Hello,

We sell radio-control cars and boats and small robot-arm kits under our own brand, and have them made under contract. We need a standard-size digital servo with metal gears for all three ranges, about 100,000 a year.

At 7.2 V it must give 20 kg cm (1.96 N m) at stall, hold 2.6 kg on a horn at 25 mm in steady work, and swing 60 degrees in 0.2 s or less without load. It turns 180 degrees for pulses of 500 to 2500 microseconds. It runs on 4.8 to 7.2 V and may draw no more than 22 W. A bad signal that drives it past its travel must not wreck it.

It goes into the trays our customers already own. The body drops, lead first, into an opening of 41 x 21 mm and is held by four screws on a 49 x 9.5 mm pattern. There is 31 mm of depth behind the mounting face and 20 mm in front of it, up to the end of the output. Existing horns must fit: 25 teeth, 5.9 mm across, with an M3 screw. The lead needs at least 250 mm outside the case, and a three-way socket at 2.54 mm pitch for 0.64 mm square pins. With its lead the servo should weigh no more than 70 g.

Boats splash and cars throw dust, so we ask for IP54.

The maker is a gear-cutting and moulding shop. Its finest gear hob is module 0.3, and its grinder can't enter holes of around 2 mm or less.

Please send us a design we can hand to them.

Regards,
Product manager, hobby range

## Design

**What the tray and the battery leave me**

The opening sets the body: 40.5 x 20.5 mm, with 0.25 mm of play on each side. The supply sets the motor: 22 W at 7.2 V is 3.06 A. An upright can 17 mm across leaves 1.7 mm of wall beside it, and a brushed three-pole motor of that size, 20 mm long, gives 12 mN m at stall on 3 A and 16,000 rpm free.

Torque and speed now bracket the ratio. I assume 0.67 for the efficiency of the gears, pins and seal. Stall torque needs at least 1.96 / (0.012 x 0.67) = 244 to 1. The fuse in the supply, at up to 0.21 ohm beside the motor's 2.4, raises that to 244 x 2.61 / 2.4 = 265. Sixty degrees in 0.2 s is 50 rpm, which allows at most 320 to 1.

**Folding 277 to 1 into 40 mm**

Three stages would save a gear, but a wheel can be only about 18 mm across inside the walls. With nine-tooth pinions and modules of 0.3, 0.4 and 0.5, the best three stages reach 58/9 x 43/9 x 34/9 = 116. So there are four: 10:50 and 12:51 at module 0.3, 9:38 at 0.4 and 11:34 at 0.5. Together they give 277.

Four stages in one row need 9 + 9.45 + 9.45 + 11.25 = 39 mm from motor to output, before half the motor at one end and half a wheel at the other. I fold the train instead. The first and third gears share a centre pin at x = -1, and the second stands on an end pin at x = -10.45. Motor and output are then 20.25 mm apart. The output gear, 17.6 mm across, nests in the far end with its axis at x = 10.25.

The fold puts the end pin almost on top of the motor shaft at x = -10. The gear deck therefore bridges the motor pinion with a small tower that holds the pin, and the second wheel is a hollow drum that hangs over the tower. A window in the tower lets the motor pinion reach its wheel.

At stall the last mesh carries 1.96 / 0.0085 = 231 N. I estimate the hardest flank pressure in stage three, at about 1,060 MPa in steady work and 1,850 MPa at stall. That calls for case-hardened teeth. All three compound pinions, the third wheel and the output gear are 16MnCr5. The first two wheels are free-cutting 11SMnPb30, and the second is case-hardened too. The motor pinion sees only 8 N and is brass. Pinions are shifted out by 0.4 module, which keeps their roots thick.

The compound pinions turn on bought, hardened pins. Their bores, 2.03 and 1.55 mm, are too small for the grinder, so they are cut to size before hardening. At stall the centre pin bends under the last mesh and the third wheel's tooth load, about 600 N mm in all. In a 2 mm pin that is roughly 800 MPa, which hardened steel bears. A 1.5 mm pin would see 2.4 times as much.

**Holding the output steady**

The output runs in two 6 x 10 x 3 ball bearings, 8.1 mm apart at their centres. A pocket for the lower one just below the gear would run into the first wheel, which comes within 3.6 mm of the output's axis, so I put it inside the gear's hub, on a post of the deck. At stall it carries 245 x 6.0 / 8.1 = 181 N from the mesh. A horn pulling the worst way at 25 mm adds 78 x 5.15 / 8.1 = 50 N. The total of 231 N is above the bearing's static rating of about 218 N.

The deck is PA6-GF30. At its shoulder the post sees 231 x 1.5 / 21 = 16 MPa. Two beams, 1.6 mm wide and of the deck's full 4.1 mm depth, carry the post from rim to rim. I estimate 40 MPa in them and 0.04 mm of movement at stall, still to be tested.

The output shaft is brass, turned and tapped, with its spline broached. A keyed hexagon pressed into the gear takes the torque. The groove under the spline, 5.25 mm across round the M3 thread, sees 77 MPa in shear at stall, and the hexagon with its pocket about 80.

A 5 kilohm potentiometer under the deck reads the output directly. If its shaft were fixed in the output, it would share the horn's side load. An acetal insert passes the turn on but slides 0.15 mm both ways.

For the bad signal, a steel pin in the output gear meets two blocks moulded in the top cover, 95 degrees either side of neutral. The stop takes 1.96 / 0.0064 = 306 N, or about 70 MPa on the plastic. The 0.8 mm wall between pin and core must still be worked out in bending. Stop and mesh together put about 235 N on the lower bearing.

**Heat out, splashes out**

At a held stall all 21.6 W turns to heat. A nylon wall of 1.7 mm over the motor's 700 mm2 seat would resist with 0.0017 / (0.3 x 0.0007) = 8 K/W, or some 175 K. The middle of the case is therefore extruded aluminium, and the motor is bonded into it. The section is constant, so one die makes it and only the ends and the motor's seat are machined. In steady work the motor draws about 0.86 A for its torque and heats its winding with 0.86² x 2.4 = 1.8 W.

Both covers are moulded in PA6-GF30, since ears, bosses and glands then come in one shot. A 0.6 mm ring at each joint is squeezed by 27% on the plain ends of the aluminium. A 6 x 0.8 O-ring seals the shaft, and small rings seal the four screws. The top cover's screw bosses land on the deck and clamp it to the metal, while the skirt stays 0.1 mm clear. The clamping force can't then go round the deck.

The board lies flat under the potentiometer, with a controller, a regulator, an H-bridge and a resettable fuse in the supply line. Only the fuse is in the model yet; the rest, for 4.8 to 7.2 V, must still be chosen. Without the fuse, a lasting stall would rely on the controller's cut-off alone. At 23 °C the fuse carries 1.1 A and opens at 2.2 A, with at most 0.21 ohm. Steady work takes 0.86 A, and a stall at 7.2 V takes 7.2 / (2.4 + 0.21) = 2.8 A. At 4.8 V a stall takes only 1.84 A, so the fuse must first be warmed by the case. Near 50 °C I expect both limits to be a fifth lower, at 0.88 and 1.76 A, only 0.02 A above steady work and 0.08 A below the stall at 4.8 V. Two wires run to the motor and three to the potentiometer, and none crosses a moving part. The lead is three silicone wires of 22 AWG, through a rubber grommet trapped in a notch of the bottom cover.

**Putting it together**

Pins, first gear, lower bearing and potentiometer go on the deck, and the deck goes in the case. The motor is bonded from below while the deck is held down. The second gear follows, then the output at neutral, and the third gear last because it overlaps both. Upper bearing, seals, grease and top cover come next. The wires are soldered before the board goes in, and four 2 x 33 screws from below close everything. The same screws open it for service, but a burnt motor means a new middle case as well.

**Against the brief**

- Stall torque: 0.012 x 277 x 0.67 = 2.23 N m without the fuse. Its 0.21 ohm adds to the motor's 2.4 and leaves 2.23 x 2.4 / 2.61 = 2.05 against 1.96. Only 4% is in hand, and the lead, socket and bridge must share it: together they may add no more than 0.11 ohm, of which the lead's 0.6 m of wire, out and back, takes 0.03. A winding 10 K warmer adds 0.09: the ratio must rise or the fuse's resistance fall. So torque and efficiency are to be tested with the fuse in. At 4.8 V it falls to about two thirds.
- Steady load: 2.6 kg at 25 mm is 0.64 N m, 29% of the motor's stall torque. Met for torque; the winding's temperature is to be worked out and gear life tested.
- Speed: 16,000 / 277 gives 346 degrees a second, 60 degrees in 0.17 s. Met on paper; the run-up from rest and drag in the greased gears and the seal take some of the 15% in hand, so it is to be tested.
- Power: 21.6 W for the motor and less than 0.1 W for the electronics. Within 22 W on paper; the margin is thin and motors vary, so the motor's order must cap stall current at 3.04 A, to be tested.
- Travel: 180 degrees, inside stops 190 apart and a 220-degree track. Met mechanically; the response to the pulses rests on the controller's software and is to be tested.
- Overtravel: the stops' faces bear stall torque on paper; their thin walls aren't shown to, and a blow at full speed is to be tested.
- Room: 27.9 mm of 31 behind the mounting face and 17.6 of 20 in front. Met. The body fits the opening, but the grommet's soft nose stands out 5.1 mm and must fold past the edge; to be tried.
- Screw pattern 49 x 9.5 mm, spline 25 teeth on 5.9 mm, horn screw M3, socket pitch 2.54 mm: met.
- Lead: about 300 mm against 250. Met.
- Mass: I aim at 60 g. The pieces add up to about 63 and the wires to 4, which leaves 3 of the 70 for the board's other parts, glue and grease. Not shown until these are weighed.
- IP54: to be tested.
- Volume and shop: moulds, one extrusion die and hobs no finer than 0.3 suit 100,000 a year. Met.

The weak spot is the lower bearing. It exceeds its static rating if the horn stalls against the worst side load, or the gear on a stop. One 12 mm across would break into the stop pin's hole in the gear, so the hole must get shallower for a stronger bearing. There is no current sensing either, so a lasting stall relies on the controller's cut-off and, should that or the bridge fail, on the fuse. If the fuse then stayed closed, the heat could burn a hand or start a fire. Its limits lie close to the currents on both sides. If it opened in steady work, an arm would drop its load, and a car or boat would lose its steering. Before release it must be shown to carry steady work but open on a lasting stall, to be tested in the warm case and at 4.8 V too. If it can't do both, the board needs current sensing.

design.py (build123d, millimetres) builds the pieces and their assembly, and ends with product, the parts list, where each made piece names the folder of its shop programs. Its other words: bodies: what moves as one, the first standing still; joins: how the copies of a body hold; joints: a tree, each at 0 in the pose drawn; couples: gears, screws, belts and cables; cables: drawn only; order: each copy with the way it comes from, and how far; show: about six seconds of the product at work; yearly: how many are made in a year; spec: the ratings, loads, sizes and flows of such a product; drives: what moves each axis; tools: tool points with their payload. Part 1 of 2:

FILE: design.py
"""Standard-size digital servo, 20 kg cm over 180 degrees, with four metal spur stages."""
from math import acos, atan2, cos, degrees, pi, radians, sin, tan

from build123d import *


# Case
LENGTH, WIDTH, CORNER_R = 40.5, 20.5, 1.6
BOTTOM_H, CASE_H = 8, 19.3
SEAM = BOTTOM_H + CASE_H  # joint of middle case and top cover; the gearbox's heights count from it
DRAFT, WALL, ROOF = 1, 1.15, 1.5
LEAD_IN, FLOAT = 0.3, 0.2  # the float keeps a moulded height from holding a cover open
SCREW_X, SCREW_Y = 17.6, 7.6
SCREW_D, SCREW_HEAD_D, SCREW_HOLE, SCREW_PILOT = 2, 4, 2.2, 1.6
SCREW_L, SCREW_THREAD_L, SCREW_PITCH = 33, 8, 0.9  # the rest of the shank is plain
SCREW_SPOTS = [(sx * SCREW_X, sy * SCREW_Y) for sx in (-1, 1) for sy in (-1, 1)]

# Sealed joints: deck and bottom cover have the same spigot. Round each lies a ring, in a gland of its cover,
# which squeezes it by a quarter on the plain end of the middle case
SPIGOT_L, SPIGOT_W, SPIGOT_R, SPIGOT_PLAY = 38.3, 18.3, 0.8, 0.05
CASE_CORD, GLAND_W, GLAND_H = 0.6, 0.73, 0.43
SKIRT_GAP = 0.1  # the top cover's screw bosses land on the deck and clamp it; its skirt stays clear of the aluminium
# Crush ribs take up the deck's play in the middle case and in the top cover
CRUSH_RIB_X, CRUSH_RIB_Y, CRUSH_RIB_R = 13.5, 5, 0.4

# Gear train: module, pinion's teeth, wheel's teeth; 277 to 1 in all
STAGE_1 = (0.3, 10, 50)  # the finest hob's module
STAGE_2 = (0.3, 12, 51)
STAGE_3 = (0.4, 9, 38)  # the nearest hob's module
STAGE_4 = (0.5, 11, 34)
PRESSURE_ANGLE, SHIFT, BACKLASH = 20, 0.4, 0.025  # pinions are shifted out, wheels in; each tooth is thinned
TOPPING = 0.1  # modules taken off the pinions' tips, which leaves them a land of a third of a module
SNUG, PRESS, BITE = 0.015, 0.03, 0.05  # interference: of small parts in plastics, plain, and of a knurl
RUN, SLIP = 0.03, 0.01  # play of a running fit, and of a seat that goes together by hand


def centres(stage):
    module, pinion, wheel = stage
    return module * (pinion + wheel) / 2


OUT_X = 10.25
CENTRE_X = OUT_X - centres(STAGE_4)
END_X = CENTRE_X - centres(STAGE_2)
MOTOR_X = CENTRE_X - centres(STAGE_1)
WHEEL_3_SHIFT = (centres(STAGE_2) - centres(STAGE_3)) / STAGE_3[0] - SHIFT  # stages 2 and 3 share their centres

# Heights of the gears. Each spindle floats 0.2 at most, and wheels that overlap stay 0.2 apart at the ends of their float
OIL_GAP, END_PLAY = 0.05, 0.15  # under each compound gear, and above each spindle
BOSS_Z = 9.5  # faces of the top cover's bosses
WHEEL_1_Z, WHEEL_1_H, PINION_1_H = -0.2, 1.1, 3.3
WHEEL_2_Z, WHEEL_2_H = 1.3, 1.4
DRUM_D, DRUM_H, DRUM_BORE, DRUM_DEPTH = 11.2, 4.9, 8.6, 3  # hollow
PINION_2_Z = WHEEL_2_Z + DRUM_DEPTH
PINION_2_H = BOSS_Z - END_PLAY - PINION_2_Z
WHEEL_3_Z, WHEEL_3_H = 7.4, 1.8
PINION_3_H = WHEEL_3_Z + WHEEL_3_H - (WHEEL_1_Z + PINION_1_H + OIL_GAP)
STUB_1, STUB_2, STUB_3 = 3.5, 4, 5.5  # bores of the three wheels
OUT_GEAR_Z, OUT_GEAR_H, HUB_D, HUB_H = 2.9, 4, 11.6, 1.5  # hub
MOTOR_PINION_Z, MOTOR_PINION_H = -1.2, 2.3
STOP_R, STOP_ANGLE, STOP_D, STOP_HEAD_D, STOP_HEAD_H, STOP_SHANK_L = 6.4, 95, 2, 3, 2.2, 2.6  # stop pin

# The compound gears turn on two standing pins, hardened and ground, which are pressed into the deck and steadied by the top cover
END_PIN_D, END_PIN_L, END_PIN_Z = 1.5, 9.8, 1.95  # needle roller to DIN 5402-3
CENTRE_PIN_D, CENTRE_PIN_L = 2, 14
CENTRE_PIN_ROOM = 0.55  # above the dowel, which its standard lets be 0.5 longer
PIN_EDGE = 0.1
END_PIN_BORE, CENTRE_PIN_BORE = 1.55, CENTRE_PIN_D + RUN  # the pinions' bores are too small to grind, and are cut to size soft
DECK_BUSH_BORE, COVER_BUSH_BORE = CENTRE_PIN_D, CENTRE_PIN_D + 2 * SLIP  # H7, which grips the dowel, and a slip fit
BUSH_D, BUSH_H = 3.6, 2
DECK_BUSH_Z = WHEEL_1_Z - OIL_GAP - BUSH_H  # the centre pin's foot too
COVER_BUSH_Z = WHEEL_3_Z + WHEEL_3_H + END_PLAY - OIL_GAP

# Output shaft; the spline is the 25T standard of servo horns, with their M3 screw
SPLINE_D, SPLINE_ROOT_D, SPLINE_TEETH = 5.9, 5.3, 25
SHAFT_TOP, SPLINE_H, SPLINE_CHAMFER = 18.2, 4.1, 0.4
RELIEF_D, RELIEF_R = 5.25, 0.5  # a round groove inside the cover's neck, in which the broach ends
HORN_SCREW_D, HORN_SINK_D, HORN_THREAD_H, HORN_DRILL_D, HORN_DRILL_H = 3, 3.7, 6, 2.5, 7.5
# A hexagon takes the gear's torque. One pair of its flats is closer, which clocks the potentiometer's slot to the stop pin
HEX_FLATS, HEX_KEY_FLATS, HEX_CORNERS, SHAFT_STUB_H, COLLAR_D = 5.5, 5.2, 6.3, 2.3, 6.4
SHAFT_Z = OUT_GEAR_Z + OUT_GEAR_H - SHAFT_STUB_H
BEARING_BORE, BEARING_D, BEARING_H, RING_WALL = 6, 10, 3, 0.45  # MR106ZZ, both
UPPER_BEARING_Z = 9.5
LOWER_BEARING_Z = OUT_GEAR_Z - HUB_H
POCKET_TOP = UPPER_BEARING_Z + BEARING_H + END_PLAY
SHAFT_CORD, SHAFT_GLAND_D, SHAFT_GLAND_H, SHAFT_GLAND_LEAD = 0.8, 7.3, 0.95, 0.35
# The drive insert and its pocket: snug where they drive, free to slide across
INSERT_L, INSERT_W, INSERT_R, INSERT_H, INSERT_SLIDE = 3.1, 3.7, 0.9, 2.3, 0.15
INSERT_SINK = 0.3  # the insert is shorter than its pocket, so that the gate's stub on its lower face clears the post

# Top cover
SHOULDER_H, SHOULDER_FALL, FALL_X, FALL_R, EDGE_R = 11.5, 2.4, -2, 50, 0.4
PAD_H, PAD_R, PAD_BASE, PAD_DRAFT, RAMP_X, RAMP_ANGLE = 13.1, 9, 8.6, 6, -13.5, 30
LABEL_X, LABEL_L, LABEL_W, LABEL_T, LABEL_GAP, LABEL_SINK = -7.1, 10.2, 14.8, 0.1, 0.2, 0.2
RING_R, RING_EDGE_H, RING_H, GROOVE_R, GROOVE_H, NECK_R, NECK_HOLE = 6.7, 13.9, 14.5, 5.3, 13.9, 4.2, 6.4
TICK_W = 0.6
EAR_Z, EAR_T, EAR_W, EAR_SPAN, EAR_R = 0.6, 2.8, 18.6, 54.8, 2.2
MOUNT_X, MOUNT_Y, MOUNT_D, MOUNT_SLOT = 24.5, 4.75, 4.5, 2.5  # standard servo pattern, 49 x 9.5
RIB_W, RIB_H, RIB_TIP_X, RIB_TIP_H = 1.4, 2.1, 26, 0.3
EJECTOR_X, EJECTOR_D, EJECTOR_SINK = 23, 2.6, 0.1
CORNER_BOSS_R, BEARING_BOSS_R, BUSH_BOSS_R, PIN_BOSS_R = 2, 6.2, 3, 1.9
PILOT_DEPTHS = 8, 10
GEAR_ROOM = 9  # radius kept free round the output gear
STOP_BLOCK_X, STOP_BLOCK_L, STOP_BLOCK_Y, STOP_BLOCK_Z, STOP_CORE = -1, 3.9, 5.1, 7.3, (-3.4, 7.4)

# Gear deck
DECK_BOTTOM, DECK_UNDER, DECK_FLOOR, DECK_RIM, DECK_WALL, DECK_PAD_R = -3.1, -1.6, -0.5, 1, 1, 2
TOWER_R, TOWER_HOLLOW_R, TOWER_CEILING, TOWER_H, THRUST_R = 3.5, 2.2, 1.3, 4, 1.4
WHEEL_1_ROOM = 7.9  # radius kept free round the centre pin, so that the first gear drops straight on
POST_SHOULDER_D, POST_H, POST_BORE = 6.7, 4.3, 2.3
BEAM_W, BEAM_PITCH = 1.6, 4  # two beams of the deck's full depth carry the post from rim to rim

# Motor and potentiometer
MOTOR_D, MOTOR_L, MOTOR_CAP, MOTOR_BOSS_D, MOTOR_BOSS_H = 17, 20, 1.5, 6.4, 1.2
MOTOR_SHAFT_D, MOTOR_SHAFT_L, MOTOR_TAG, GLUE_GAP = 1.5, 4.2, (5, 4.5), 0.06
POT_D, POT_H, POT_PLATE, POT_PILOT_D, POT_PILOT_H = 10.4, 4.2, 0.6, 4, 1.8
POT_SHAFT_D, POT_SHAFT_L, POT_FLATS, POT_FLAT_L = 2, 9.6, 1.2, 2.4
POT_SCREW_Y, POT_SCREW_D, POT_SCREW_L, POT_SCREW_PILOT, POT_BOSS_R = 7.1, 1.7, 5, 1.35, 1.75
POT_TAG_X, POT_TAG_PITCH, POT_TAG_L = 6.8, 2, 2.6

# Middle case, inside
CASE_WALL, SEAT_WEB, PORT_R, PORT_SLIT, DIE_R = 1.3, 1.3, 2.2, 1.5, 0.4

# Bottom cover
BOTTOM_CHAMFER, BOTTOM_FLOOR, SPIGOT_H, SPIGOT_WALL, SPIGOT_GAP = 1.3, 1.4, 1.8, 0.8, 5.6
HEAD_RECESS_R, HEAD_RECESS_H, TUBE_R = 2.3, 1.7, 1.9
# Each screw's ring seals on the plain shank, in a narrow gland that leaves the head a seat 0.6 wide
SCREW_RING_D, SCREW_CORD, SCREW_GLAND_D, SCREW_GLAND_H = 1.8, 0.5, 2.8, 0.6
PLATE_L, PLATE_W, PLATE_SINK = 26, 14, 0.15  # sunk field for the maker's marks
DIMPLE_D, DIMPLE_SINK = 2.2, 0.4

# Board
BOARD_Z, BOARD_T, BOARD_X0, BOARD_NOTCH_R = BOTTOM_H + SPIGOT_H + FLOAT, 1, -0.9, 1.4
BOARD_PLAY, BOARD_STOP_W = 0.2, 1.4  # play all round; two ribs of the bottom cover keep the board off the motor
LEAD_PADS = [(8, y) for y in (-2.1, 0, 2.1)]  # signal, supply, ground
MOTOR_PADS = [(7.6, y) for y in (-7, 7)]
POT_PADS = [(17.6, y) for y in (-2, 0, 2)]
CAPACITOR_X, SLACK_R = 12.8, 4.9
FUSE_X, FUSE_L, FUSE_W, FUSE_H = 3.5, 4.6, 3.2, 1  # size 1812, on the board's upper face

# Grommet, lead and socket
LEAD_Z, WIRE_D, WIRE_GRIP = 5.4, 1.45, 0.1
NOTCH_W, NOTCH_Z, GROMMET_SQUEEZE = 5.6, 3.8, 0.15
FLANGE_W, FLANGE_H, FLANGE_T = 6.8, 4.2, 1
NOSE_L, NOSE_W, NOSE_H, TIP_W, TIP_H, TIP_R = 5.1, 6.3, 3.7, 5.6, 2.8, 0.3
PLUG_L, PLUG_W, PLUG_T, PLUG_PITCH = 14.2, 7.8, 2.6, 2.54  # JR servo socket for 0.64 square pins
PLUG_COLLAR_L, PLUG_STEP, PLUG_WAY, PLUG_KEY = 5, 0.2, 1.7, 0.5
LATCH_X, LATCH_L, WINDOW_L, CONTACT_X, CONTACT_L = 5.8, 2.7, 4.9, 2.5, 10.7
PLUG_AT, PLUG_HEADING, PLUG_RISE, PLUG_LEAN = (-4, -38.1, 4.3), 29, 7, 3
# The lead's middle wire as it lies: x, y, z, and how far the ribbon is rolled up from flat
LEAD = [(28, 0, 5.2, 35), (32, 1.3, 4.6, 70), (39.6, 6.4, 4, 85), (48, 14, 3, 90), (55, 22.2, 2.4, 90), (62.4, 33, 2.2, 90),
        (67.6, 42.4, 2.2, 90), (70, 49, 2.2, 90), (70, 57.2, 2.2, 90), (67.2, 65.2, 2.2, 90), (62.2, 71, 2.2, 90), (56.2, 73.4, 2.2, 90),
        (47, 75.3, 2.2, 90), (36, 76.4, 2.2, 90), (25.5, 76.8, 2.2, 90), (17.5, 76.4, 2.2, 90), (10, 74.2, 2.2, 90), (2, 71.3, 2.2, 90),
        (-6.2, 67, 2.2, 90), (-15.6, 59.3, 2.2, 90), (-26.2, 49.6, 2.2, 90), (-35.5, 40.5, 2.2, 90), (-40, 34.2, 2.2, 90), (-42.3, 27, 2.2, 90),
        (-44.3, 17.5, 2.2, 90), (-44.7, 10.8, 2.2, 90), (-42.8, 3.7, 2.2, 90), (-39.2, -6.6, 2.2, 90), (-35.7, -17, 2.2, 90),
        (-32.7, -25.6, 2.2, 90), (-30.6, -30.6, 2.2, 90), (-26.2, -34.7, 2.4, 90), (-19.8, -38, 2.8, 90), (-14.5, -39.6, 3.2, 90), (-10, -39.6, 3.7, 90)]


def polar(radius, angle):
    return radius * cos(angle), radius * sin(angle)


def tip_d(module, teeth, shift):
    return module * (teeth + 2 + 2 * shift)


def pinion_d(stage):
    module, teeth, _ = stage
    return tip_d(module, teeth, SHIFT - TOPPING)


def toothed(module, teeth, shift):
    """Outline of an involute gear, with a tooth on +x."""
    alpha, pitch_r, tip_r = radians(PRESSURE_ANGLE), module * teeth / 2, tip_d(module, teeth, shift) / 2
    base_r, root_r = pitch_r * cos(alpha), tip_r - 2.25 * module
    thickness = module * (pi / 2 + 2 * shift * tan(alpha)) - BACKLASH
    start_r = max(base_r, root_r)
    radii = [start_r + (tip_r - start_r) * (k / 4) ** 1.5 for k in range(5)]
    halves = [thickness / (2 * pitch_r) + tan(alpha) - alpha - tan(acos(base_r / r)) + acos(base_r / r) for r in radii]
    flank = [polar(r, half) for r, half in zip(radii, halves)]
    with BuildSketch() as tooth:
        with BuildLine():
            Spline(*flank)
            Line(flank[0], polar(root_r - module / 2, halves[0]))
            mirror(about=Plane.XZ)
            ThreePointArc(flank[-1], (tip_r, 0), polar(tip_r, -halves[-1]))
            Line(polar(root_r - module / 2, halves[0]), polar(root_r - module / 2, -halves[0]))
        make_face()
    with BuildSketch() as gear:
        Circle(root_r)
        with PolarLocations(0, teeth):
            add(tooth.sketch)
    return gear.sketch


def spigot(grow=0, z=0):
    """Outline of the spigots, grown all round."""
    with BuildSketch(Plane.XY.offset(z)) as outline:
        RectangleRounded(SPIGOT_L + 2 * grow, SPIGOT_W + 2 * grow, SPIGOT_R + grow)
    return outline.sketch


def corners(radius, z=0):
    """A quarter-round pad about each case screw, run out into its corner."""
    with BuildSketch(Plane.XY.offset(z)) as pads:
        with GridLocations(2 * (SCREW_X + radius), 2 * (SCREW_Y + radius), 2, 2):
            RectangleRounded(4 * radius, 4 * radius, radius)
    return pads.sketch


def crush_ribs(grow, z):
    """Places of the crush ribs round the spigot, grown all round: two on each long side, then two on each end."""
    x, y = SPIGOT_L / 2 + grow, SPIGOT_W / 2 + grow
    return [(sx * a, sy * b, z) for a, b in ((CRUSH_RIB_X, y), (x, CRUSH_RIB_Y)) for sx in (-1, 1) for sy in (-1, 1)]


def sharp(sketch):
    """The vertices at which a sketch's outline has a corner."""
    def kinked(vertex):
        a, b = (edge.tangent_at(Vector(vertex)) for edge in sketch.edges().sort_by_distance(vertex)[:2])
        return abs(a.dot(b)) < 0.99
    return sketch.vertices().filter_by(kinked)


def round_section(points):
    """Half section of a round piece about z, from (radius, height) corners."""
    with BuildSketch(Plane.XZ) as section:
        with BuildLine():
            Polyline(*points, close=True)
        make_face()
    return section.sketch


def sleeve_section(outside, bore, height, edge):
    """Half section of a sleeve with all four edges broken."""
    r, b = outside / 2, bore / 2
    return round_section([(b + edge, 0), (r - edge, 0), (r, edge), (r, height - edge), (r - edge, height),
                          (b + edge, height), (b, height - edge), (b, edge)])


def cover_form(wall):
    """The top cover's body and pad; with a wall, the room inside them."""
    roof = ROOF if wall else 0
    with BuildPart() as body:
        with BuildSketch():
            RectangleRounded(LENGTH - 2 * wall, WIDTH - 2 * wall, CORNER_R - wall / 2)
        extrude(amount=SHOULDER_H - roof, taper=DRAFT)
        with BuildSketch(Plane.XZ) as fall:  # the shoulder falls toward the motor end
            high, slope = SHOULDER_H - roof, SHOULDER_FALL / (LENGTH / 2 + FALL_X)
            with BuildLine():
                Polyline((OUT_X, high), (FALL_X, high), (FALL_X - LENGTH / 2, high - slope * LENGTH / 2),
                         (FALL_X - LENGTH / 2, RING_H), (OUT_X, RING_H), close=True)
            make_face()
            fillet(fall.vertices().sort_by_distance((FALL_X, high))[0], FALL_R)
        extrude(amount=WIDTH, both=True, mode=Mode.SUBTRACT)
        fillet(body.edges().filter_by(lambda e: e.bounding_box().min.Z > SHOULDER_H / 2), EDGE_R)
    with BuildPart() as pad:
        with BuildSketch(Plane.XY.offset(PAD_BASE - roof)):
            with Locations((OUT_X - LENGTH / 2, 0)):
                SlotCenterToCenter(LENGTH, 2 * (PAD_R - wall))
        extrude(amount=PAD_H - PAD_BASE, taper=PAD_DRAFT)
        lean = radians(RAMP_ANGLE)
        split(bisect_by=Plane((RAMP_X + wall / 4, 0, PAD_H - roof), z_dir=(cos(lean), 0, -sin(lean))))
        fillet(pad.edges().filter_by(lambda e: e.bounding_box().max.Z > PAD_H - roof - EDGE_R), EDGE_R)
        add(body.part)
    return pad.part


def stop_blocks():
    """Two cored blocks on the side walls; the stop pin's head beds in a hollow of each."""
    with BuildPart() as blocks:
        with BuildSketch(Plane.XY.offset(STOP_BLOCK_Z)):
            with Locations((STOP_BLOCK_X, STOP_BLOCK_Y)):
                Rectangle(STOP_BLOCK_L, WIDTH / 2, align=(Align.MAX, Align.MIN))
            with Locations(polar(STOP_R, radians(STOP_ANGLE))):
                Circle(STOP_HEAD_D / 2, mode=Mode.SUBTRACT)
        extrude(amount=PAD_H - STOP_BLOCK_Z, taper=-DRAFT / 2)
        with BuildSketch(Plane.XY.offset(STOP_BLOCK_Z)):
            with Locations(STOP_CORE):
                SlotOverall(2 * WALL, WALL, rotation=90)
        extrude(amount=SHOULDER_H - ROOF - STOP_BLOCK_Z, taper=DRAFT, mode=Mode.SUBTRACT)
        with BuildSketch(Plane.XY.offset(SHOULDER_H - ROOF)):  # under the pad the core goes deeper, so that no sink shows
            with Locations((STOP_CORE[0], STOP_CORE[1] - WALL / 2)):
                Circle(WALL / 2 - 0.1)
        extrude(amount=PAD_H - SHOULDER_H, taper=DRAFT, mode=Mode.SUBTRACT)
        mirror(about=Plane.XZ)
    return blocks.part


def make_top_cover():
    ceiling, upright = PAD_H - ROOF, (Align.CENTER, Align.CENTER, Align.MIN)
    with BuildPart() as room:
        add(cover_form(WALL))
        with BuildSketch():  # the end wall gives way to the output gear
            with Locations((OUT_X, 0)):
                Circle(GEAR_ROOM + 0.06)
                Rectangle(WIDTH, GEAR_ROOM, align=(Align.MIN, Align.CENTER), mode=Mode.INTERSECT)
        extrude(amount=STOP_BLOCK_Z, taper=DRAFT / 2)
        with BuildSketch(Plane.XY.offset(DECK_RIM)):  # screw bosses, joined to both walls; two give way to the gear
            add(corners(CORNER_BOSS_R))
            with Locations((OUT_X, 0)):
                Circle(GEAR_ROOM, mode=Mode.SUBTRACT)
        extrude(amount=PAD_H, taper=-DRAFT / 2, mode=Mode.SUBTRACT)
        with BuildSketch(Plane.XY.offset(BOSS_Z)):  # bosses of the bearing, the centre pin's bush and the end pin
            for x, radius in ((OUT_X, BEARING_BOSS_R), (CENTRE_X, BUSH_BOSS_R), (END_X, PIN_BOSS_R)):
                with Locations((x, 0)):
                    Circle(radius)
        extrude(amount=PAD_H - BOSS_Z, taper=-DRAFT, mode=Mode.SUBTRACT)
        with Locations((OUT_X, 0)):
            add(stop_blocks(), mode=Mode.SUBTRACT)
        extrude(spigot(SPIGOT_PLAY), DECK_RIM)  # recess for the deck
        with Locations(*crush_ribs(CRUSH_RIB_R - PRESS, GLAND_H)):
            Cone(CRUSH_RIB_R - PRESS, CRUSH_RIB_R, DECK_RIM - GLAND_H, align=upright, mode=Mode.SUBTRACT)
        extrude(spigot(GLAND_W), GLAND_H)  # rebate for the case seal
    with BuildPart() as rings:
        revolve(round_section([(0, ceiling), (RING_R, ceiling), (RING_R - 0.05, RING_EDGE_H), (RING_R - 0.25, RING_EDGE_H + 0.2),
                               (GROOVE_R + 0.3, RING_H), (GROOVE_R + 0.1, RING_H), (GROOVE_R - 0.1, GROOVE_H), (NECK_R + 0.05, GROOVE_H),
                               (NECK_R, RING_H - 0.15), (NECK_R - 0.15, RING_H), (0, RING_H)]), Axis.Z)
        with PolarLocations(GROOVE_R + 0.15, 4):  # ticks at each quarter turn
            with Locations((0, 0, GROOVE_H)):
                Cone(TICK_W * 1.1, TICK_W / 4, RING_H - GROOVE_H - 0.05, align=upright)
    with BuildPart() as cover:
        add(cover_form(0))
        with Locations((OUT_X, 0)):
            add(rings.part)
        with BuildSketch(Plane.XY.offset(EAR_Z)):  # mounting ears with open holes
            RectangleRounded(EAR_SPAN, EAR_W, EAR_R)
            with GridLocations(2 * MOUNT_X, 2 * MOUNT_Y, 2, 2):
                Circle(MOUNT_D / 2, mode=Mode.SUBTRACT)
            with GridLocations(2 * MOUNT_X + MOUNT_D, 2 * MOUNT_Y, 2, 2):
                Rectangle(MOUNT_D, MOUNT_SLOT, mode=Mode.SUBTRACT)
        extrude(amount=EAR_T, taper=DRAFT)
        with BuildSketch(Plane.XZ):  # a sloping rib on each ear
            top = EAR_Z + EAR_T
            with BuildLine():
                Polyline((0, top), (RIB_TIP_X, top), (RIB_TIP_X - 0.05, top + RIB_TIP_H), (LENGTH / 2 - 0.2, top + RIB_H), (0, top + RIB_H))
                mirror(about=Plane.YZ)
            make_face()
        extrude(amount=RIB_W / 2, both=True)
        add(room.part, mode=Mode.SUBTRACT)
        split(bisect_by=Plane.XY.offset(SKIRT_GAP))
        with BuildSketch(Plane.XY.offset(PAD_H)):  # recess for the label
            with Locations((LABEL_X, 0)):
                RectangleRounded(LABEL_L + 2 * LABEL_GAP, LABEL_W + 2 * LABEL_GAP, 2 * LABEL_GAP)
        extrude(amount=-LABEL_SINK, mode=Mode.SUBTRACT)
        with Locations((-EJECTOR_X, 0, EAR_Z), (EJECTOR_X, 0, EAR_Z)):
            Cylinder(EJECTOR_D / 2, 2 * EJECTOR_SINK, mode=Mode.SUBTRACT)
        for spots, d, mouth, floor in (([(OUT_X, 0)], BEARING_D + RUN, BOSS_Z, POCKET_TOP),
                                       ([(CENTRE_X, 0)], BUSH_D, BOSS_Z, COVER_BUSH_Z + BUSH_H),
                                       ([(CENTRE_X, 0)], CENTRE_PIN_D + LEAD_IN, BOSS_Z, DECK_BUSH_Z + CENTRE_PIN_L + CENTRE_PIN_ROOM),
                                       ([(END_X, 0)], END_PIN_D + SLIP, BOSS_Z, END_PIN_Z + END_PIN_L + END_PLAY),
                                       (SCREW_SPOTS[:2], SCREW_PILOT, DECK_RIM, PILOT_DEPTHS[0]),
                                       (SCREW_SPOTS[2:], SCREW_PILOT, DECK_RIM, PILOT_DEPTHS[1])):
            with Locations(*spots):
                add(seat(d, mouth, floor), mode=Mode.SUBTRACT)
        with Locations((OUT_X, 0)):  # gland of the shaft seal, with a mouth wider than the ring; only the bearing's outer ring meets the shoulder
            add(seat(SHAFT_GLAND_D, POCKET_TOP, POCKET_TOP + SHAFT_GLAND_H, SHAFT_GLAND_LEAD), mode=Mode.SUBTRACT)
            Cylinder(NECK_HOLE / 2, 2 * RING_H, mode=Mode.SUBTRACT)
    return cover.part


def seat(d, mouth, floor, lead=LEAD_IN):
    """A blind bore about z with a lead-in at its mouth."""
    with BuildPart() as bore:
        step = lead if floor > mouth else -lead
        revolve(round_section([(0, mouth), (d / 2 + lead * tan(radians(30)), mouth), (d / 2, mouth + step), (d / 2, floor), (0, floor)]), Axis.Z)
    return bore.part


def make_label():
    with BuildPart() as label:
        with BuildSketch():
            RectangleRounded(LABEL_L, LABEL_W, LABEL_GAP)
        extrude(amount=LABEL_T)
    return label.part


def screw_ports(spots):
    """A way for each screw, slit toward the inside. The deck is clamped on the metal round it."""
    with BuildSketch() as ports:
        for x, y in spots:
            with Locations(Location((x, y), degrees(atan2(y / SCREW_Y, x / SCREW_X)))):
                Circle(SCREW_HOLE / 2 + 0.05)
                Rectangle(2 * PORT_R, PORT_SLIT, align=(Align.MAX, Align.CENTER))
    return ports.sketch


def case_section(seat_d):
    """The extruded section: a motor seat, a bay for the electronics, and a way for each screw."""
    with BuildSketch() as motor_bay:
        with Locations((MOTOR_X, 0)):
            Circle(seat_d / 2)
        add(screw_ports(SCREW_SPOTS[:2]))
        fillet(sharp(motor_bay.sketch), DIE_R)
    with BuildSketch() as board_bay:
        with Locations((MOTOR_X / 2, 0)):
            Rectangle(LENGTH / 2 - CASE_WALL - MOTOR_X / 2, WIDTH - 2 * CASE_WALL, align=(Align.MIN, Align.CENTER))
        with Locations((MOTOR_X, 0)):
            Circle(MOTOR_D / 2 + SEAT_WEB, mode=Mode.SUBTRACT)
        with Locations((MOTOR_X / 2, 0)):
            Rectangle(2 * SEAT_WEB, WIDTH, mode=Mode.SUBTRACT)
        add(corners(PORT_R), mode=Mode.SUBTRACT)
        fillet(sharp(board_bay.sketch), DIE_R)
        add(screw_ports(SCREW_SPOTS[2:]))
        fillet(sharp(board_bay.sketch), DIE_R)
    with BuildSketch() as section:
        RectangleRounded(LENGTH, WIDTH, CORNER_R)
        add(motor_bay.sketch, mode=Mode.SUBTRACT)
        add(board_bay.sketch, mode=Mode.SUBTRACT)
    return section.sketch


def make_middle_case():
    with BuildPart() as case:
        extrude(case_section(MOTOR_D + GLUE_GAP), CASE_H)
        extrude(spigot(SPIGOT_PLAY, CASE_H), DECK_BOTTOM, mode=Mode.SUBTRACT)  # recess for the deck
        extrude(spigot(SPIGOT_PLAY), BOARD_Z + BOARD_T - BOTTOM_H, mode=Mode.SUBTRACT)  # recess for board and bottom cover
    return case.part


def deck_pocket(mouth, floor, ribs):
    """The deck's hollow, above or below: inside its rim, clear of pads, bosses, the post's beams and the ribs."""
    with BuildPart() as pocket:
        with BuildSketch(Plane.XY.offset(mouth)):
            Rectangle(SPIGOT_L - 2 * DECK_WALL, SPIGOT_W - 2 * DECK_WALL)
            with Locations(*SCREW_SPOTS):
                Circle(DECK_PAD_R, mode=Mode.SUBTRACT)
            with Locations((OUT_X, 0)):
                with GridLocations(BEAM_PITCH, 0, 2, 1):
                    Rectangle(BEAM_W, SPIGOT_W, mode=Mode.SUBTRACT)
                with GridLocations(0, 2 * POT_SCREW_Y, 1, 2):
                    Rectangle(BEAM_PITCH, 2 * POT_BOSS_R, mode=Mode.SUBTRACT)
        extrude(amount=floor - mouth)
        fillet(pocket.edges().filter_by(lambda e: abs(e.center().Z - mouth) > EDGE_R), EDGE_R)
        extrude(Pos(0, 0, mouth) * ribs, floor - mouth, dir=(0, 0, 1), mode=Mode.SUBTRACT)
    return pocket.part


def tower_hollow():
    """Room of the motor pinion under the tower; it opens a window toward the first wheel."""
    with BuildPart() as hollow:
        with BuildSketch(Plane.XY.offset(DECK_BOTTOM)):
            with Locations((MOTOR_X, 0)):
                Circle(TOWER_HOLLOW_R)
        extrude(amount=TOWER_CEILING - DECK_BOTTOM)
    return hollow.part


def make_gear_deck():
    post_r, upright = (BEARING_BORE + PRESS) / 2, (Align.CENTER, Align.CENTER, Align.MIN)
    with BuildPart() as post:  # the lower bearing's inner ring is pressed on it
        revolve(round_section([(0, DECK_FLOOR), (POST_SHOULDER_D / 2 + 0.05, DECK_FLOOR), (POST_SHOULDER_D / 2, LOWER_BEARING_Z), (post_r, LOWER_BEARING_Z),
                               (post_r, POST_H - LEAD_IN), (post_r - LEAD_IN, POST_H), (0, POST_H)]), Axis.Z)
    with BuildSketch() as upper_ribs:  # a flange over both beams, and a rib from the post to the end wall
        with Locations((OUT_X, 0)):
            Rectangle(BEAM_PITCH, SPIGOT_W)
            Rectangle(SPIGOT_L / 2 - OUT_X, BEAM_W, align=(Align.MIN, Align.CENTER))
    with BuildSketch() as lower_ribs:  # seats of motor, bush and potentiometer, tied to each other and to the rim
        for x, radius in ((MOTOR_X, MOTOR_BOSS_D / 2 + WALL), (CENTRE_X, BUSH_D / 2 + WALL), (OUT_X, POST_SHOULDER_D / 2)):
            with Locations((x, 0)):
                Circle(radius)
        Rectangle(SPIGOT_L, BEAM_W)
        with Locations((MOTOR_X, 0), (CENTRE_X, 0)):
            Rectangle(BEAM_W, SPIGOT_W)
    with BuildPart() as deck:
        extrude(spigot(), DECK_RIM)
        chamfer(deck.edges().group_by(Axis.Z)[-1], LEAD_IN / 2)
        extrude(spigot(), DECK_BOTTOM, taper=DRAFT / 2)
        chamfer(deck.edges().group_by(Axis.Z)[0], LEAD_IN / 2)
        with Locations(*crush_ribs(SPIGOT_PLAY + PRESS - CRUSH_RIB_R, DECK_UNDER - LEAD_IN)[:4]):  # on the long sides
            Cone(CRUSH_RIB_R - SPIGOT_PLAY, CRUSH_RIB_R, DECK_FLOOR - DECK_UNDER + LEAD_IN, align=upright)
        add(deck_pocket(DECK_RIM, DECK_FLOOR, upper_ribs.sketch), mode=Mode.SUBTRACT)
        add(deck_pocket(DECK_BOTTOM, DECK_UNDER, lower_ribs.sketch), mode=Mode.SUBTRACT)
        with BuildSketch(Plane.XY.offset(DECK_FLOOR)):  # tower over the motor pinion; it carries the end pin
            with Locations((END_X, 0)):
                Circle(TOWER_R)
            with Locations((CENTRE_X, 0)):
                Circle(WHEEL_1_ROOM, mode=Mode.SUBTRACT)
        extrude(amount=TOWER_H - DECK_FLOOR, taper=DRAFT)
        with Locations((END_X, 0, TOWER_H)):  # the second pinion's thrust face
            Cylinder(THRUST_R, PINION_2_Z - OIL_GAP - TOWER_H, align=upright)
        with Locations((OUT_X, 0)):
            add(post.part)
            Cylinder(POST_BORE / 2, 2 * POST_H, mode=Mode.SUBTRACT)
        add(tower_hollow(), mode=Mode.SUBTRACT)
        for spots, d, mouth, floor in (([(MOTOR_X, 0)], MOTOR_BOSS_D + 0.05, DECK_BOTTOM, DECK_UNDER),
                                       ([(OUT_X, 0)], POT_PILOT_D + 0.05, DECK_BOTTOM, DECK_BOTTOM + POT_PILOT_H + 0.1),
                                       ([(OUT_X, -POT_SCREW_Y), (OUT_X, POT_SCREW_Y)], POT_SCREW_PILOT, DECK_BOTTOM, DECK_RIM),
                                       ([(CENTRE_X, 0)], BUSH_D, DECK_FLOOR, DECK_BUSH_Z),
                                       ([(END_X, 0)], END_PIN_D - SNUG, PINION_2_Z - OIL_GAP, END_PIN_Z)):
            with Locations(*spots):
                add(seat(d, mouth, floor), mode=Mode.SUBTRACT)
        with Locations(*SCREW_SPOTS):
            Cylinder(SCREW_HOLE / 2 - 0.05, -2 * DECK_BOTTOM, mode=Mode.SUBTRACT)
    return deck.part


def make_bottom_cover():
    top = BOTTOM_H + SPIGOT_H
    with BuildPart() as room:
        with BuildSketch(Plane.XY.offset(top)):
            RectangleRounded(SPIGOT_L - 2 * SPIGOT_WALL, SPIGOT_W - 2 * SPIGOT_WALL, SPIGOT_R)
        extrude(amount=BOTTOM_FLOOR - top, taper=DRAFT / 2)
        for radius, height in ((TUBE_R, top), (HEAD_RECESS_R + WALL, HEAD_RECESS_H + WALL)):
            extrude(corners(radius, height), -height, taper=-DRAFT / 2, mode=Mode.SUBTRACT)
        fillet(room.edges().group_by(Axis.Z)[0], EDGE_R)
        with BuildSketch(Plane.XY.offset(top)):  # the wall gives way to the motor
            with Locations((MOTOR_X, 0)):
                Circle(MOTOR_D / 2 + 0.12)
        extrude(amount=SEAM + DECK_BOTTOM - MOTOR_L - top, taper=DRAFT / 2)
    with BuildPart() as cover:
        with BuildSketch(Plane.XY.offset(BOTTOM_H)):
            RectangleRounded(LENGTH, WIDTH, CORNER_R)
        extrude(amount=-BOTTOM_H, taper=DRAFT)
        chamfer(cover.edges().group_by(Axis.Z)[0], BOTTOM_CHAMFER)
        extrude(spigot(0, BOTTOM_H), SPIGOT_H)
        chamfer(cover.edges().group_by(Axis.Z)[-1], LEAD_IN, LEAD_IN / 2)
        add(room.part, mode=Mode.SUBTRACT)
        with BuildSketch(Plane.XY.offset(BOTTOM_H)):  # gland of the case seal
            add(spigot(GLAND_W))
            add(spigot(), mode=Mode.SUBTRACT)
        extrude(amount=-GLAND_H, mode=Mode.SUBTRACT)
        with BuildSketch(Plane.XY.offset(BOARD_Z + BOARD_T - FLOAT)):  # stops of the board
            with Locations((BOARD_X0 - BOARD_PLAY - SPIGOT_WALL / 2, 0)):
                with GridLocations(0, SPIGOT_W - LEAD_IN - BOARD_STOP_W - FLOAT, 1, 2):
                    Rectangle(SPIGOT_WALL, BOARD_STOP_W)
        extrude(amount=BOTTOM_FLOOR - BOARD_Z - BOARD_T + FLOAT, taper=-DRAFT / 2)
        with BuildSketch(Plane.XY.offset(BOTTOM_H)):  # the spigot stops short where the motor would leave it too thin
            with Locations((MOTOR_X, 0)):
                Rectangle(SPIGOT_GAP, WIDTH)
                Rectangle(WIDTH, SPIGOT_GAP)
        extrude(amount=SPIGOT_H, mode=Mode.SUBTRACT)
        extrude(corners(HEAD_RECESS_R, HEAD_RECESS_H), -HEAD_RECESS_H, taper=-2 * DRAFT, mode=Mode.SUBTRACT)  # open corners for the screw heads
        with BuildSketch():
            RectangleRounded(PLATE_L, PLATE_W, BOTTOM_CHAMFER)
        extrude(amount=PLATE_SINK, mode=Mode.SUBTRACT)
        Cone(DIMPLE_D / 2, DIMPLE_D / 2 - DIMPLE_SINK, DIMPLE_SINK, align=(Align.CENTER, Align.CENTER, Align.MIN), mode=Mode.SUBTRACT)
        with BuildSketch(Plane.XY.offset(NOTCH_Z)):  # notch for the grommet
            with Locations((LENGTH / 2, 0)):
                Rectangle(NOTCH_W, NOTCH_W)
        extrude(amount=top - NOTCH_Z, taper=-DRAFT / 2, mode=Mode.SUBTRACT)
        with BuildSketch(Plane.XY.offset(HEAD_RECESS_H)):  # screw holes
            with Locations(*SCREW_SPOTS):
                Circle(SCREW_HOLE / 2)
        extrude(amount=top - HEAD_RECESS_H, taper=DRAFT / 2, mode=Mode.SUBTRACT)
        with Locations(*[(x, y, HEAD_RECESS_H) for x, y in SCREW_SPOTS]):  # glands under the heads
            Cylinder(SCREW_GLAND_D / 2, 2 * SCREW_GLAND_H, mode=Mode.SUBTRACT)
    return cover.part


def ribbon():
    """The lead's way, square to x: a little tight on its three wires, to seal and to take a pull."""
    with BuildSketch(Plane.YZ) as section:
        with GridLocations(WIRE_D, 0, 3, 1):
            Circle((WIRE_D - WIRE_GRIP) / 2)
        Rectangle(2 * WIRE_D, WIRE_D / 2)
    return section.sketch


def make_grommet():
    """Origin: on the lead's axis, in the case's end face."""
    lip = (LENGTH - SPIGOT_L) / 2
    wall = lip + SPIGOT_WALL + 0.05
    with BuildPart() as grommet:
        with BuildSketch(Plane.YZ):
            RectangleRounded(FLANGE_W, FLANGE_H, FLANGE_T)
        extrude(amount=FLANGE_T)
        for x, width, height in ((FLANGE_T, NOSE_W, NOSE_H), (NOSE_L, TIP_W, TIP_H)):  # tapered nose
            with BuildSketch(Plane.YZ.offset(x)):
                RectangleRounded(width, height, FLANGE_T)
        loft()
        fillet(grommet.edges().group_by(Axis.X)[-1], TIP_R)
        with BuildSketch(Plane.XZ):  # the neck fills the notch and carries the gland across it; its tab presses the board into its recess
            low, seam, tab = NOTCH_Z - LEAD_Z - GROMMET_SQUEEZE, BOTTOM_H - LEAD_Z + GROMMET_SQUEEZE, BOARD_Z - LEAD_Z + GROMMET_SQUEEZE
            gland = BOTTOM_H - GLAND_H - LEAD_Z
            with BuildLine():
                Polyline((0, low), (0, seam), (GLAND_W - lip, seam), (GLAND_W - lip, gland), (-lip, gland), (-lip, tab), (-wall, tab), (-wall, low), close=True)
            make_face()
        extrude(amount=NOTCH_W / 2 + GROMMET_SQUEEZE, both=True)
        with BuildSketch(Plane.YZ.offset(-wall)):  # inner flange
            RectangleRounded(FLANGE_W, FLANGE_H, FLANGE_T / 2)
        extrude(amount=-FLANGE_T)
        extrude(ribbon(), NOSE_L, both=True, mode=Mode.SUBTRACT)
    return grommet.part


def wheel(stage, shift, bore, height):
    """A plain wheel whose bore takes its pinion's stub."""
    module, _, teeth = stage
    with BuildPart() as gear:
        extrude(toothed(module, teeth, shift), height)
        add(seat(bore, height, 0, LEAD_IN / 2), mode=Mode.SUBTRACT)
    return gear.part


def pinion(stage, height, stub_d, stub_h, bore):
    """A pinion that turns on its pin. Its lower end is turned down and pressed into the wheel."""
    module, teeth, _ = stage
    r, stub_r = pinion_d(stage) / 2, (stub_d + PRESS) / 2
    with BuildPart() as gear:
        extrude(toothed(module, teeth, SHIFT), height)
        revolve(round_section([(0, 0), (stub_r - LEAD_IN / 3, 0), (stub_r, LEAD_IN), (stub_r, stub_h), (r, stub_h), (r, height), (0, height)]),
                Axis.Z, mode=Mode.INTERSECT)
        for mouth in (0, height):
            add(seat(bore, mouth, height / 2, LEAD_IN / 2), mode=Mode.SUBTRACT)
    return gear.part


def pin(d, length):
    with BuildPart() as roller:
        Cylinder(d / 2, length, align=(Align.CENTER, Align.CENTER, Align.MIN))
        chamfer(roller.edges().filter_by(GeomType.CIRCLE), PIN_EDGE)
    return roller.part


def make_centre_pin():
    return pin(CENTRE_PIN_D, CENTRE_PIN_L)


def make_end_pin():
    return pin(END_PIN_D, END_PIN_L)


def make_motor_pinion():
    module, teeth, _ = STAGE_1
    with BuildPart() as gear:
        extrude(toothed(module, teeth, SHIFT), MOTOR_PINION_H)
        Cylinder(pinion_d(STAGE_1) / 2, 2 * MOTOR_PINION_H, mode=Mode.INTERSECT)
        add(seat(MOTOR_SHAFT_D, 0, MOTOR_PINION_H, LEAD_IN / 2), mode=Mode.SUBTRACT)
    return gear.part


def make_first_wheel():
    return wheel(STAGE_1, -SHIFT, STUB_1, WHEEL_1_H)


def make_first_pinion():
    return pinion(STAGE_2, PINION_1_H, STUB_1, WHEEL_1_H, CENTRE_PIN_BORE)


def make_second_wheel():
    module, _, teeth = STAGE_2
    with BuildPart() as gear:
        extrude(toothed(module, teeth, -SHIFT), WHEEL_2_H)
        Cylinder(DRUM_D / 2, DRUM_H, align=(Align.CENTER, Align.CENTER, Align.MIN))
        chamfer(gear.edges().group_by(Axis.Z)[-1], LEAD_IN / 2)
        Cylinder(DRUM_BORE / 2, 2 * DRUM_DEPTH, mode=Mode.SUBTRACT)
        add(seat(STUB_2, DRUM_H, DRUM_DEPTH, LEAD_IN / 2), mode=Mode.SUBTRACT)
    return gear.part


def make_second_pinion():
    return pinion(STAGE_3, PINION_2_H, STUB_2, DRUM_H - DRUM_DEPTH, END_PIN_BORE)


def make_third_wheel():
    return wheel(STAGE_3, WHEEL_3_SHIFT, STUB_3, WHEEL_3_H)


def make_third_pinion():
    return pinion(STAGE_4, PINION_3_H, STUB_3, WHEEL_3_H, CENTRE_PIN_BORE)


def hexagon(grow=0):
    """The keyed hexagon, with its closer flats toward x: it fits two ways, and both put the slot along y."""
    with BuildSketch() as section:
        RegularPolygon((HEX_FLATS + grow) / 2, 6, major_radius=False, rotation=30)
        Rectangle(HEX_KEY_FLATS + grow, 2 * HEX_FLATS, mode=Mode.INTERSECT)
    return section.sketch


def make_output_gear():
    module, _, teeth = STAGE_4
    with BuildPart() as gear:
        extrude(toothed(module, teeth, -SHIFT), OUT_GEAR_H)
        Cylinder(HUB_D / 2, HUB_H, align=(Align.CENTER, Align.CENTER, Align.MAX))
        add(seat(BEARING_D + SLIP, -HUB_H, BEARING_H - HUB_H), mode=Mode.SUBTRACT)  # slips over the lower bearing
        Cylinder(BEARING_D / 2 - RING_WALL, 2 * (OUT_GEAR_H - SHAFT_STUB_H), mode=Mode.SUBTRACT)  # clears its inner ring
        add(seat(HEX_KEY_FLATS, OUT_GEAR_H, 0, 1.5 * LEAD_IN), mode=Mode.SUBTRACT)
        extrude(hexagon(), OUT_GEAR_H, mode=Mode.SUBTRACT)
        with Locations((STOP_R, 0, OUT_GEAR_H)):
            Cylinder(STOP_D / 2, 2 * (STOP_SHANK_L + FLOAT), mode=Mode.SUBTRACT)
    return gear.part

def make_output_shaft():
    top, shoulder = SHAFT_TOP - SHAFT_Z, UPPER_BEARING_Z - SHAFT_Z
    stub_r, seat_r, spline_r, foot = HEX_CORNERS / 2, (BEARING_BORE - SLIP) / 2, SPLINE_D / 2, top - SPLINE_H
    with BuildPart() as shaft:
        # stub, collar, one seat for the seal and for the bearing, which slips on by hand, and the spline
        revolve(round_section([(0, 0), (HEX_KEY_FLATS / 2 - LEAD_IN / 3, 0), (stub_r, LEAD_IN), (stub_r, SHAFT_STUB_H), (COLLAR_D / 2, SHAFT_STUB_H),
                               (COLLAR_D / 2, shoulder), (seat_r, shoulder), (seat_r, foot - 2 * LEAD_IN), (spline_r, foot - 1.5 * LEAD_IN),
                               (spline_r, top - SPLINE_CHAMFER), (spline_r - SPLINE_CHAMFER, top), (0, top)]), Axis.Z)
        with Locations((0, 0, foot)):
            Torus(RELIEF_D / 2 + RELIEF_R, RELIEF_R, mode=Mode.SUBTRACT)
        with BuildSketch(Plane.XY.offset(foot)):  # 90 degree vees
            with PolarLocations(SPLINE_ROOT_D / 2, SPLINE_TEETH):
                Polygon((0, 0), (1, -1), (1, 1), align=None)
        extrude(amount=SPLINE_H, mode=Mode.SUBTRACT)
        with BuildSketch():  # six flats
            Circle(COLLAR_D)
            add(hexagon(PRESS), mode=Mode.SUBTRACT)
        extrude(amount=SHAFT_STUB_H, mode=Mode.SUBTRACT)
        with BuildSketch():
            RectangleRounded(INSERT_L, INSERT_W, INSERT_R)
        extrude(amount=INSERT_H, mode=Mode.SUBTRACT)
        with Locations((0, 0, top)):  # M3, countersunk, and blind so that no water gets in
            CounterSinkHole(HORN_SCREW_D / 2, HORN_SINK_D / 2, HORN_THREAD_H, 90)
            Cylinder(HORN_DRILL_D / 2, 2 * HORN_DRILL_H, mode=Mode.SUBTRACT)
    return shaft.part


def bush(bore):
    with BuildPart() as sleeve:  # knurled outside
        revolve(sleeve_section(BUSH_D + PRESS, bore, BUSH_H, LEAD_IN / 3), Axis.Z)
    return sleeve.part


def make_pin_bush():
    """In the top cover; it slips over the centre pin."""
    return bush(COVER_BUSH_BORE)


def make_deck_bush():
    """It grips the centre pin's foot"""
    return bush(DECK_BUSH_BORE)


def make_drive_insert():
    """It slides along x in the output shaft, and the potentiometer's flats slide along y in it: the turn passes without play, a side load doesn't."""
    with BuildPart() as insert:
        with BuildSketch():
            RectangleRounded(INSERT_L - 2 * INSERT_SLIDE, INSERT_W + SNUG, INSERT_R)
        extrude(amount=INSERT_H - INSERT_SINK)
        chamfer(insert.edges().group_by(Axis.Z)[-1], LEAD_IN / 2)
        with BuildSketch():
            RectangleRounded(POT_FLATS - SNUG, POT_SHAFT_D + 2 * INSERT_SLIDE, 0.2)
        extrude(amount=INSERT_H, mode=Mode.SUBTRACT)
        chamfer(insert.faces().sort_by(Axis.Z)[0].inner_wires().edges(), LEAD_IN / 2)
    return insert.part


def make_board():
    """Origin: under the case's middle."""
    inset = BOARD_PLAY - SPIGOT_PLAY
    with BuildPart() as board:
        with BuildSketch():
            with Locations((BOARD_X0, 0)):
                Rectangle(SPIGOT_L / 2 - inset - BOARD_X0, SPIGOT_W - 2 * inset, align=(Align.MIN, Align.CENTER))
            add(corners(BOARD_NOTCH_R), mode=Mode.SUBTRACT)
        extrude(amount=BOARD_T)
    return board.part


def make_fuse():
    with BuildPart() as fuse:
        Box(FUSE_W, FUSE_L, FUSE_H, align=(Align.CENTER, Align.CENTER, Align.MIN))
    return fuse.part


def make_motor():
    down = Align.CENTER, Align.CENTER, Align.MAX
    with BuildPart() as motor:
        Cylinder(MOTOR_D / 2, MOTOR_L - MOTOR_CAP, align=down)
        fillet(motor.edges().group_by(Axis.Z)[-1], 0.7)
        Cylinder(MOTOR_D / 2 - 0.5, MOTOR_L, align=down)  # end cap with the brushes
        with Locations((0, 0, MOTOR_BOSS_H)):
            Cylinder(MOTOR_BOSS_D / 2, MOTOR_L + 2 * MOTOR_BOSS_H, align=down)  # both bearing bosses
            Cylinder((MOTOR_SHAFT_D + RUN) / 2, MOTOR_L + MOTOR_BOSS_H, align=down, mode=Mode.SUBTRACT)
        with Locations(*[(MOTOR_TAG[0], side * MOTOR_TAG[1], -MOTOR_L) for side in (-1, 1)]):
            Box(1.6, 0.3, 1.5, align=down)  # solder tags
    return motor.part


def make_motor_shaft():
    with BuildPart() as shaft:
        with Locations((0, 0, MOTOR_SHAFT_L)):
            Cylinder(MOTOR_SHAFT_D / 2, MOTOR_SHAFT_L + MOTOR_L, align=(Align.CENTER, Align.CENTER, Align.MAX))
        with Locations((0, 0, MOTOR_SHAFT_L)):  # knurled end, for the pinion
            Cylinder((MOTOR_SHAFT_D + BITE) / 2, MOTOR_PINION_H, align=(Align.CENTER, Align.CENTER, Align.MAX))
        chamfer(shaft.edges().group_by(Axis.Z)[-1], LEAD_IN / 2)
    return shaft.part


def make_potentiometer():
    down = Align.CENTER, Align.CENTER, Align.MAX
    with BuildPart() as pot:
        Cylinder(POT_D / 2, POT_H, align=down)
        with BuildSketch():  # mounting plate
            SlotCenterToCenter(2 * POT_SCREW_Y, 2 * POT_BOSS_R, rotation=90)
            with Locations((0, -POT_SCREW_Y), (0, POT_SCREW_Y)):
                Circle(POT_SCREW_D / 2 + 0.1, mode=Mode.SUBTRACT)
        extrude(amount=-POT_PLATE)
        Cylinder(POT_PILOT_D / 2, 2 * POT_PILOT_H)
        Cylinder((POT_SHAFT_D + RUN) / 2, 2 * POT_PILOT_H, mode=Mode.SUBTRACT)
        with Locations((POT_TAG_X, 0, -POT_H)):
            with GridLocations(0, POT_TAG_PITCH, 1, 3):
                Box(POT_TAG_L, 1, 0.3, align=(Align.MAX, Align.CENTER, Align.MIN))  # solder tags
    return pot.part


def make_potentiometer_shaft():
    with BuildPart() as shaft:
        with Locations((0, 0, POT_SHAFT_L)):
            Cylinder(POT_SHAFT_D / 2, POT_SHAFT_L + POT_PILOT_H, align=(Align.CENTER, Align.CENTER, Align.MAX))
            with GridLocations(POT_FLATS + POT_SHAFT_D, 0, 2, 1):
                Box(POT_SHAFT_D, POT_SHAFT_D, 2 * POT_FLAT_L, mode=Mode.SUBTRACT)
    return shaft.part


def bearing_ring(inner):
    """One ring of a shielded ball bearing; the shields and the balls between them go with the outer ring."""
    bore, outside, width = BEARING_BORE, BEARING_D, BEARING_H
    split_d = bore + 2 * RING_WALL
    with BuildPart() as ring:
        if inner:
            revolve(sleeve_section(split_d, bore, width, 0.08), Axis.Z)
        else:
            revolve(sleeve_section(outside, outside - 2 * RING_WALL, width, 0.08), Axis.Z)
            with Locations((0, 0, 0.2)):
                add(revolve(sleeve_section(outside - RING_WALL, split_d + 0.06, width - 0.4, 0.05), Axis.Z, mode=Mode.PRIVATE))
    return ring.part


def make_upper_bearing_inner():
    return bearing_ring(True)


def make_upper_bearing_outer():
    return bearing_ring(False)


def make_lower_bearing_inner():
    return bearing_ring(True)


def make_lower_bearing_outer():
    return bearing_ring(False)


def make_stop_pin():
    """Origin: under the head."""
    r, head_r, edge = (STOP_D - RUN) / 2, STOP_HEAD_D / 2, LEAD_IN / 2
    with BuildPart() as stop:  # the plain shank slips into its hole, and doesn't spread the hard web between hole and teeth
        revolve(round_section([(0, -STOP_SHANK_L), (r - LEAD_IN, -STOP_SHANK_L), (r, LEAD_IN - STOP_SHANK_L), (r, 0), (head_r, 0),
                               (head_r, STOP_HEAD_H - edge), (head_r - edge, STOP_HEAD_H), (0, STOP_HEAD_H)]), Axis.Z)
    return stop.part


def tapping_screw(d, length, head_d):
    """Pan head, cross recess, for plastics."""
    head_r, head_h = head_d / 2, 0.83 * d
    with BuildPart() as screw:
        with BuildSketch(Plane.XZ):
            with BuildLine():
                Polyline((0.6 * d, head_h), (0, head_h), (0, -length), (0.1 * d, -length), (d / 2, 0.8 * d - length), (d / 2, 0), (head_r, 0), (head_r, head_h / 2))
                TangentArc((head_r, head_h / 2), (0.6 * d, head_h), tangent=(0, 1))
            make_face()
        revolve(axis=Axis.Z)
        for plane in (Plane.XZ, Plane.YZ):
            with BuildSketch(plane):
                with Locations((0, head_h)):
                    Trapezoid(1.05 * d, 0.55 * d, 55, rotation=180, align=(Align.CENTER, Align.MIN))
            extrude(amount=0.11 * d, both=True, mode=Mode.SUBTRACT)
    return screw.part


def make_case_screw():
    return tapping_screw(SCREW_D, SCREW_L, SCREW_HEAD_D)


def make_potentiometer_screw():
    return tapping_screw(POT_SCREW_D, POT_SCREW_L, 1.9 * POT_SCREW_D)


def o_ring(bore, cord):
    with BuildPart() as ring:
        Torus((bore + cord) / 2, cord / 2)
    return ring.part


def make_shaft_seal():
    return o_ring(BEARING_BORE, SHAFT_CORD)


def make_screw_seal():
    return o_ring(SCREW_RING_D, SCREW_CORD)


def make_case_seal():
    """A round ring, as it lies stretched round a spigot."""
    with BuildPart() as ring:
        with BuildSketch(Plane.YZ):
            with Locations(((SPIGOT_W + GLAND_W) / 2, 0)):
                Circle(CASE_CORD / 2)
        sweep(path=spigot(GLAND_W / 2).wire())
    return ring.part


def make_socket_housing():
    """Origin: where the middle wire enters; the ways lie one above the other, the latches face -y."""
    ahead = Align.MIN, Align.CENTER, Align.CENTER
    ways = [(0, 0, k * PLUG_PITCH) for k in (-1, 0, 1)]
    with BuildPart() as housing:
        Box(PLUG_L, PLUG_T, PLUG_W, align=ahead)
        chamfer(housing.edges().filter_by(Axis.X).group_by(Axis.Y)[-1], PLUG_KEY)  # two bevels key it against going in reversed
        chamfer(housing.edges().group_by(Axis.X)[-1], PLUG_STEP)
        with Locations((0, PLUG_STEP / 2, 0)):
            Box(PLUG_COLLAR_L, PLUG_T + PLUG_STEP, PLUG_W + 2 * PLUG_STEP, align=ahead)
        with Locations(*ways):
            Box(CONTACT_X + CONTACT_L, PLUG_WAY, PLUG_WAY, align=ahead, mode=Mode.SUBTRACT)
            Box(PLUG_L, 1, 1, align=ahead, mode=Mode.SUBTRACT)  # pin entry
            with Locations((LATCH_X, -PLUG_T / 2, 0)):
                Box(WINDOW_L, PLUG_WAY, PLUG_WAY + 0.3, align=ahead, mode=Mode.SUBTRACT)
            with Locations((LATCH_X, (-PLUG_T - PLUG_WAY) / 4, 0)):  # latch with its barb
                Box(LATCH_L, (PLUG_T - PLUG_WAY) / 2, PLUG_WAY - 0.3, align=ahead)
            with Locations((LATCH_X + LATCH_L - 0.6, -PLUG_WAY / 2, 0)):
                Box(0.6, 0.7, PLUG_WAY - 0.3, align=ahead)
        chamfer(housing.faces().sort_by(Axis.X)[-1].inner_wires().edges(), LEAD_IN)  # funnels
    return housing.part


def make_socket_contact():
    ahead = Align.MIN, Align.CENTER, Align.CENTER
    size, box_x = PLUG_WAY - 0.1, LATCH_X + LATCH_L - CONTACT_X + 0.05
    with BuildPart() as contact:
        Box(CONTACT_L, size, size, align=ahead)
        with Locations((0, -size / 2, 0)):  # the crimp is lower than the box, behind which the latch drops
            Box(box_x, 0.8, size, align=ahead, mode=Mode.SUBTRACT)
        with Locations((box_x + 0.3, 0, 0)):
            Box(CONTACT_L, 0.64, 0.64, align=ahead, mode=Mode.SUBTRACT)
    return contact.part


def gearbox(x, z, turn=0):
    """A place on the centre line, z above the seam."""
    return Location((x, 0, SEAM + z), (0, 0, turn))


PLUG = Pos(*PLUG_AT) * Rot(0, 0, PLUG_HEADING) * Rot(0, -PLUG_RISE, 0) * Rot(-PLUG_LEAN, 0, 0)
UPSIDE_DOWN = Rot(180, 0, 0)


def wire(d, finish, points):
    return {"d": d, "finish": finish, "through": [["case", [round(v, 2) for v in point]] for point in points]}


def lead_wire(side, pad, finish):
    """One of the lead's three wires: from its hole in the board, through the grommet, to its contact."""
    bend_r, y = BOARD_Z - LEAD_Z, -side * WIRE_D
    points = [(*pad, BOARD_Z)]
    points += [(pad[0] + bend_r * (1 - cos(radians(a))), pad[1] + (y - pad[1]) * a / 90, BOARD_Z - bend_r * sin(radians(a))) for a in (30, 60, 90)]
    points += [(x, y, LEAD_Z) for x in (LENGTH / 2, LENGTH / 2 + NOSE_L / 2)]
    spine = [Vector(LENGTH / 2 + NOSE_L, 0, LEAD_Z), *(Vector(row[:3]) for row in LEAD), Vector(PLUG_AT)]
    for before, here, after, row in zip(spine, spine[1:], spine[2:], LEAD):
        right = (after - before).cross(Axis.Z.direction).normalized()
        points.append(tuple(here + (right * cos(radians(row[3])) + Vector(0, 0, sin(radians(row[3])))) * side * WIRE_D))
    for x, y, pitch in ((-3, 0.5, 2.1), (0, 0, PLUG_PITCH), (CONTACT_X, 0, PLUG_PITCH)):  # the wires fan out to their ways
        points.append(tuple((PLUG * Pos(x, y, side * pitch)).position))
    return wire(WIRE_D, finish, points)


def motor_wire(side, pad, finish):
    tag = Vector(MOTOR_X + MOTOR_TAG[0] + 0.8, side * MOTOR_TAG[1], SEAM + DECK_BOTTOM - MOTOR_L - 1.1)
    bend_r = 5
    arc = [(pad[0] - bend_r * (1 - sin(radians(a))), pad[1], tag.Z + bend_r * (1 - cos(radians(a)))) for a in (0, 30, 60, 90)]
    return wire(1, finish, [tuple(tag), *arc, (*pad, BOARD_Z)])


def potentiometer_wire(side, pad, finish):
    """One loose turn round the capacitor gives the slack to solder the board outside the case."""
    tag = Vector(OUT_X + POT_TAG_X - 0.4, side * POT_TAG_PITCH, SEAM + DECK_BOTTOM - POT_H)
    foot = Vector(*pad, BOARD_Z + BOARD_T)
    turn = []
    for k in range(1, 8):
        x, y = polar(SLACK_R - 0.75 * side, radians(45 * k + 25 * side))
        turn.append((CAPACITOR_X + x, y, tag.Z + (foot.Z - tag.Z) * (k + 1.5) / 11))
    return wire(0.7, finish, [tuple(tag), *turn, tuple(foot)])


if __name__ == "__main__":
    case_seal, screw_seal, contact = make_case_seal(), make_screw_seal(), make_socket_contact()
    case_screw, pot_screw = make_case_screw(), make_potentiometer_screw()
    assembly = Compound(children=[
        Pos(0, 0, BOTTOM_H) * make_middle_case(),  # Middle case-1
        gearbox(0, 0) * make_top_cover(),  # Top cover-1
        Location() * make_bottom_cover(),  # Bottom cover-1
        gearbox(0, 0) * make_gear_deck(),  # Gear deck-1
        gearbox(LABEL_X, PAD_H - LABEL_SINK) * make_label(),  # Label-1
        gearbox(CENTRE_X, DECK_BUSH_Z) * make_deck_bush(),  # Deck bush-1
        gearbox(CENTRE_X, COVER_BUSH_Z) * make_pin_bush(),  # Pin bush-1
        gearbox(CENTRE_X, DECK_BUSH_Z) * make_centre_pin(),  # Centre pin-1
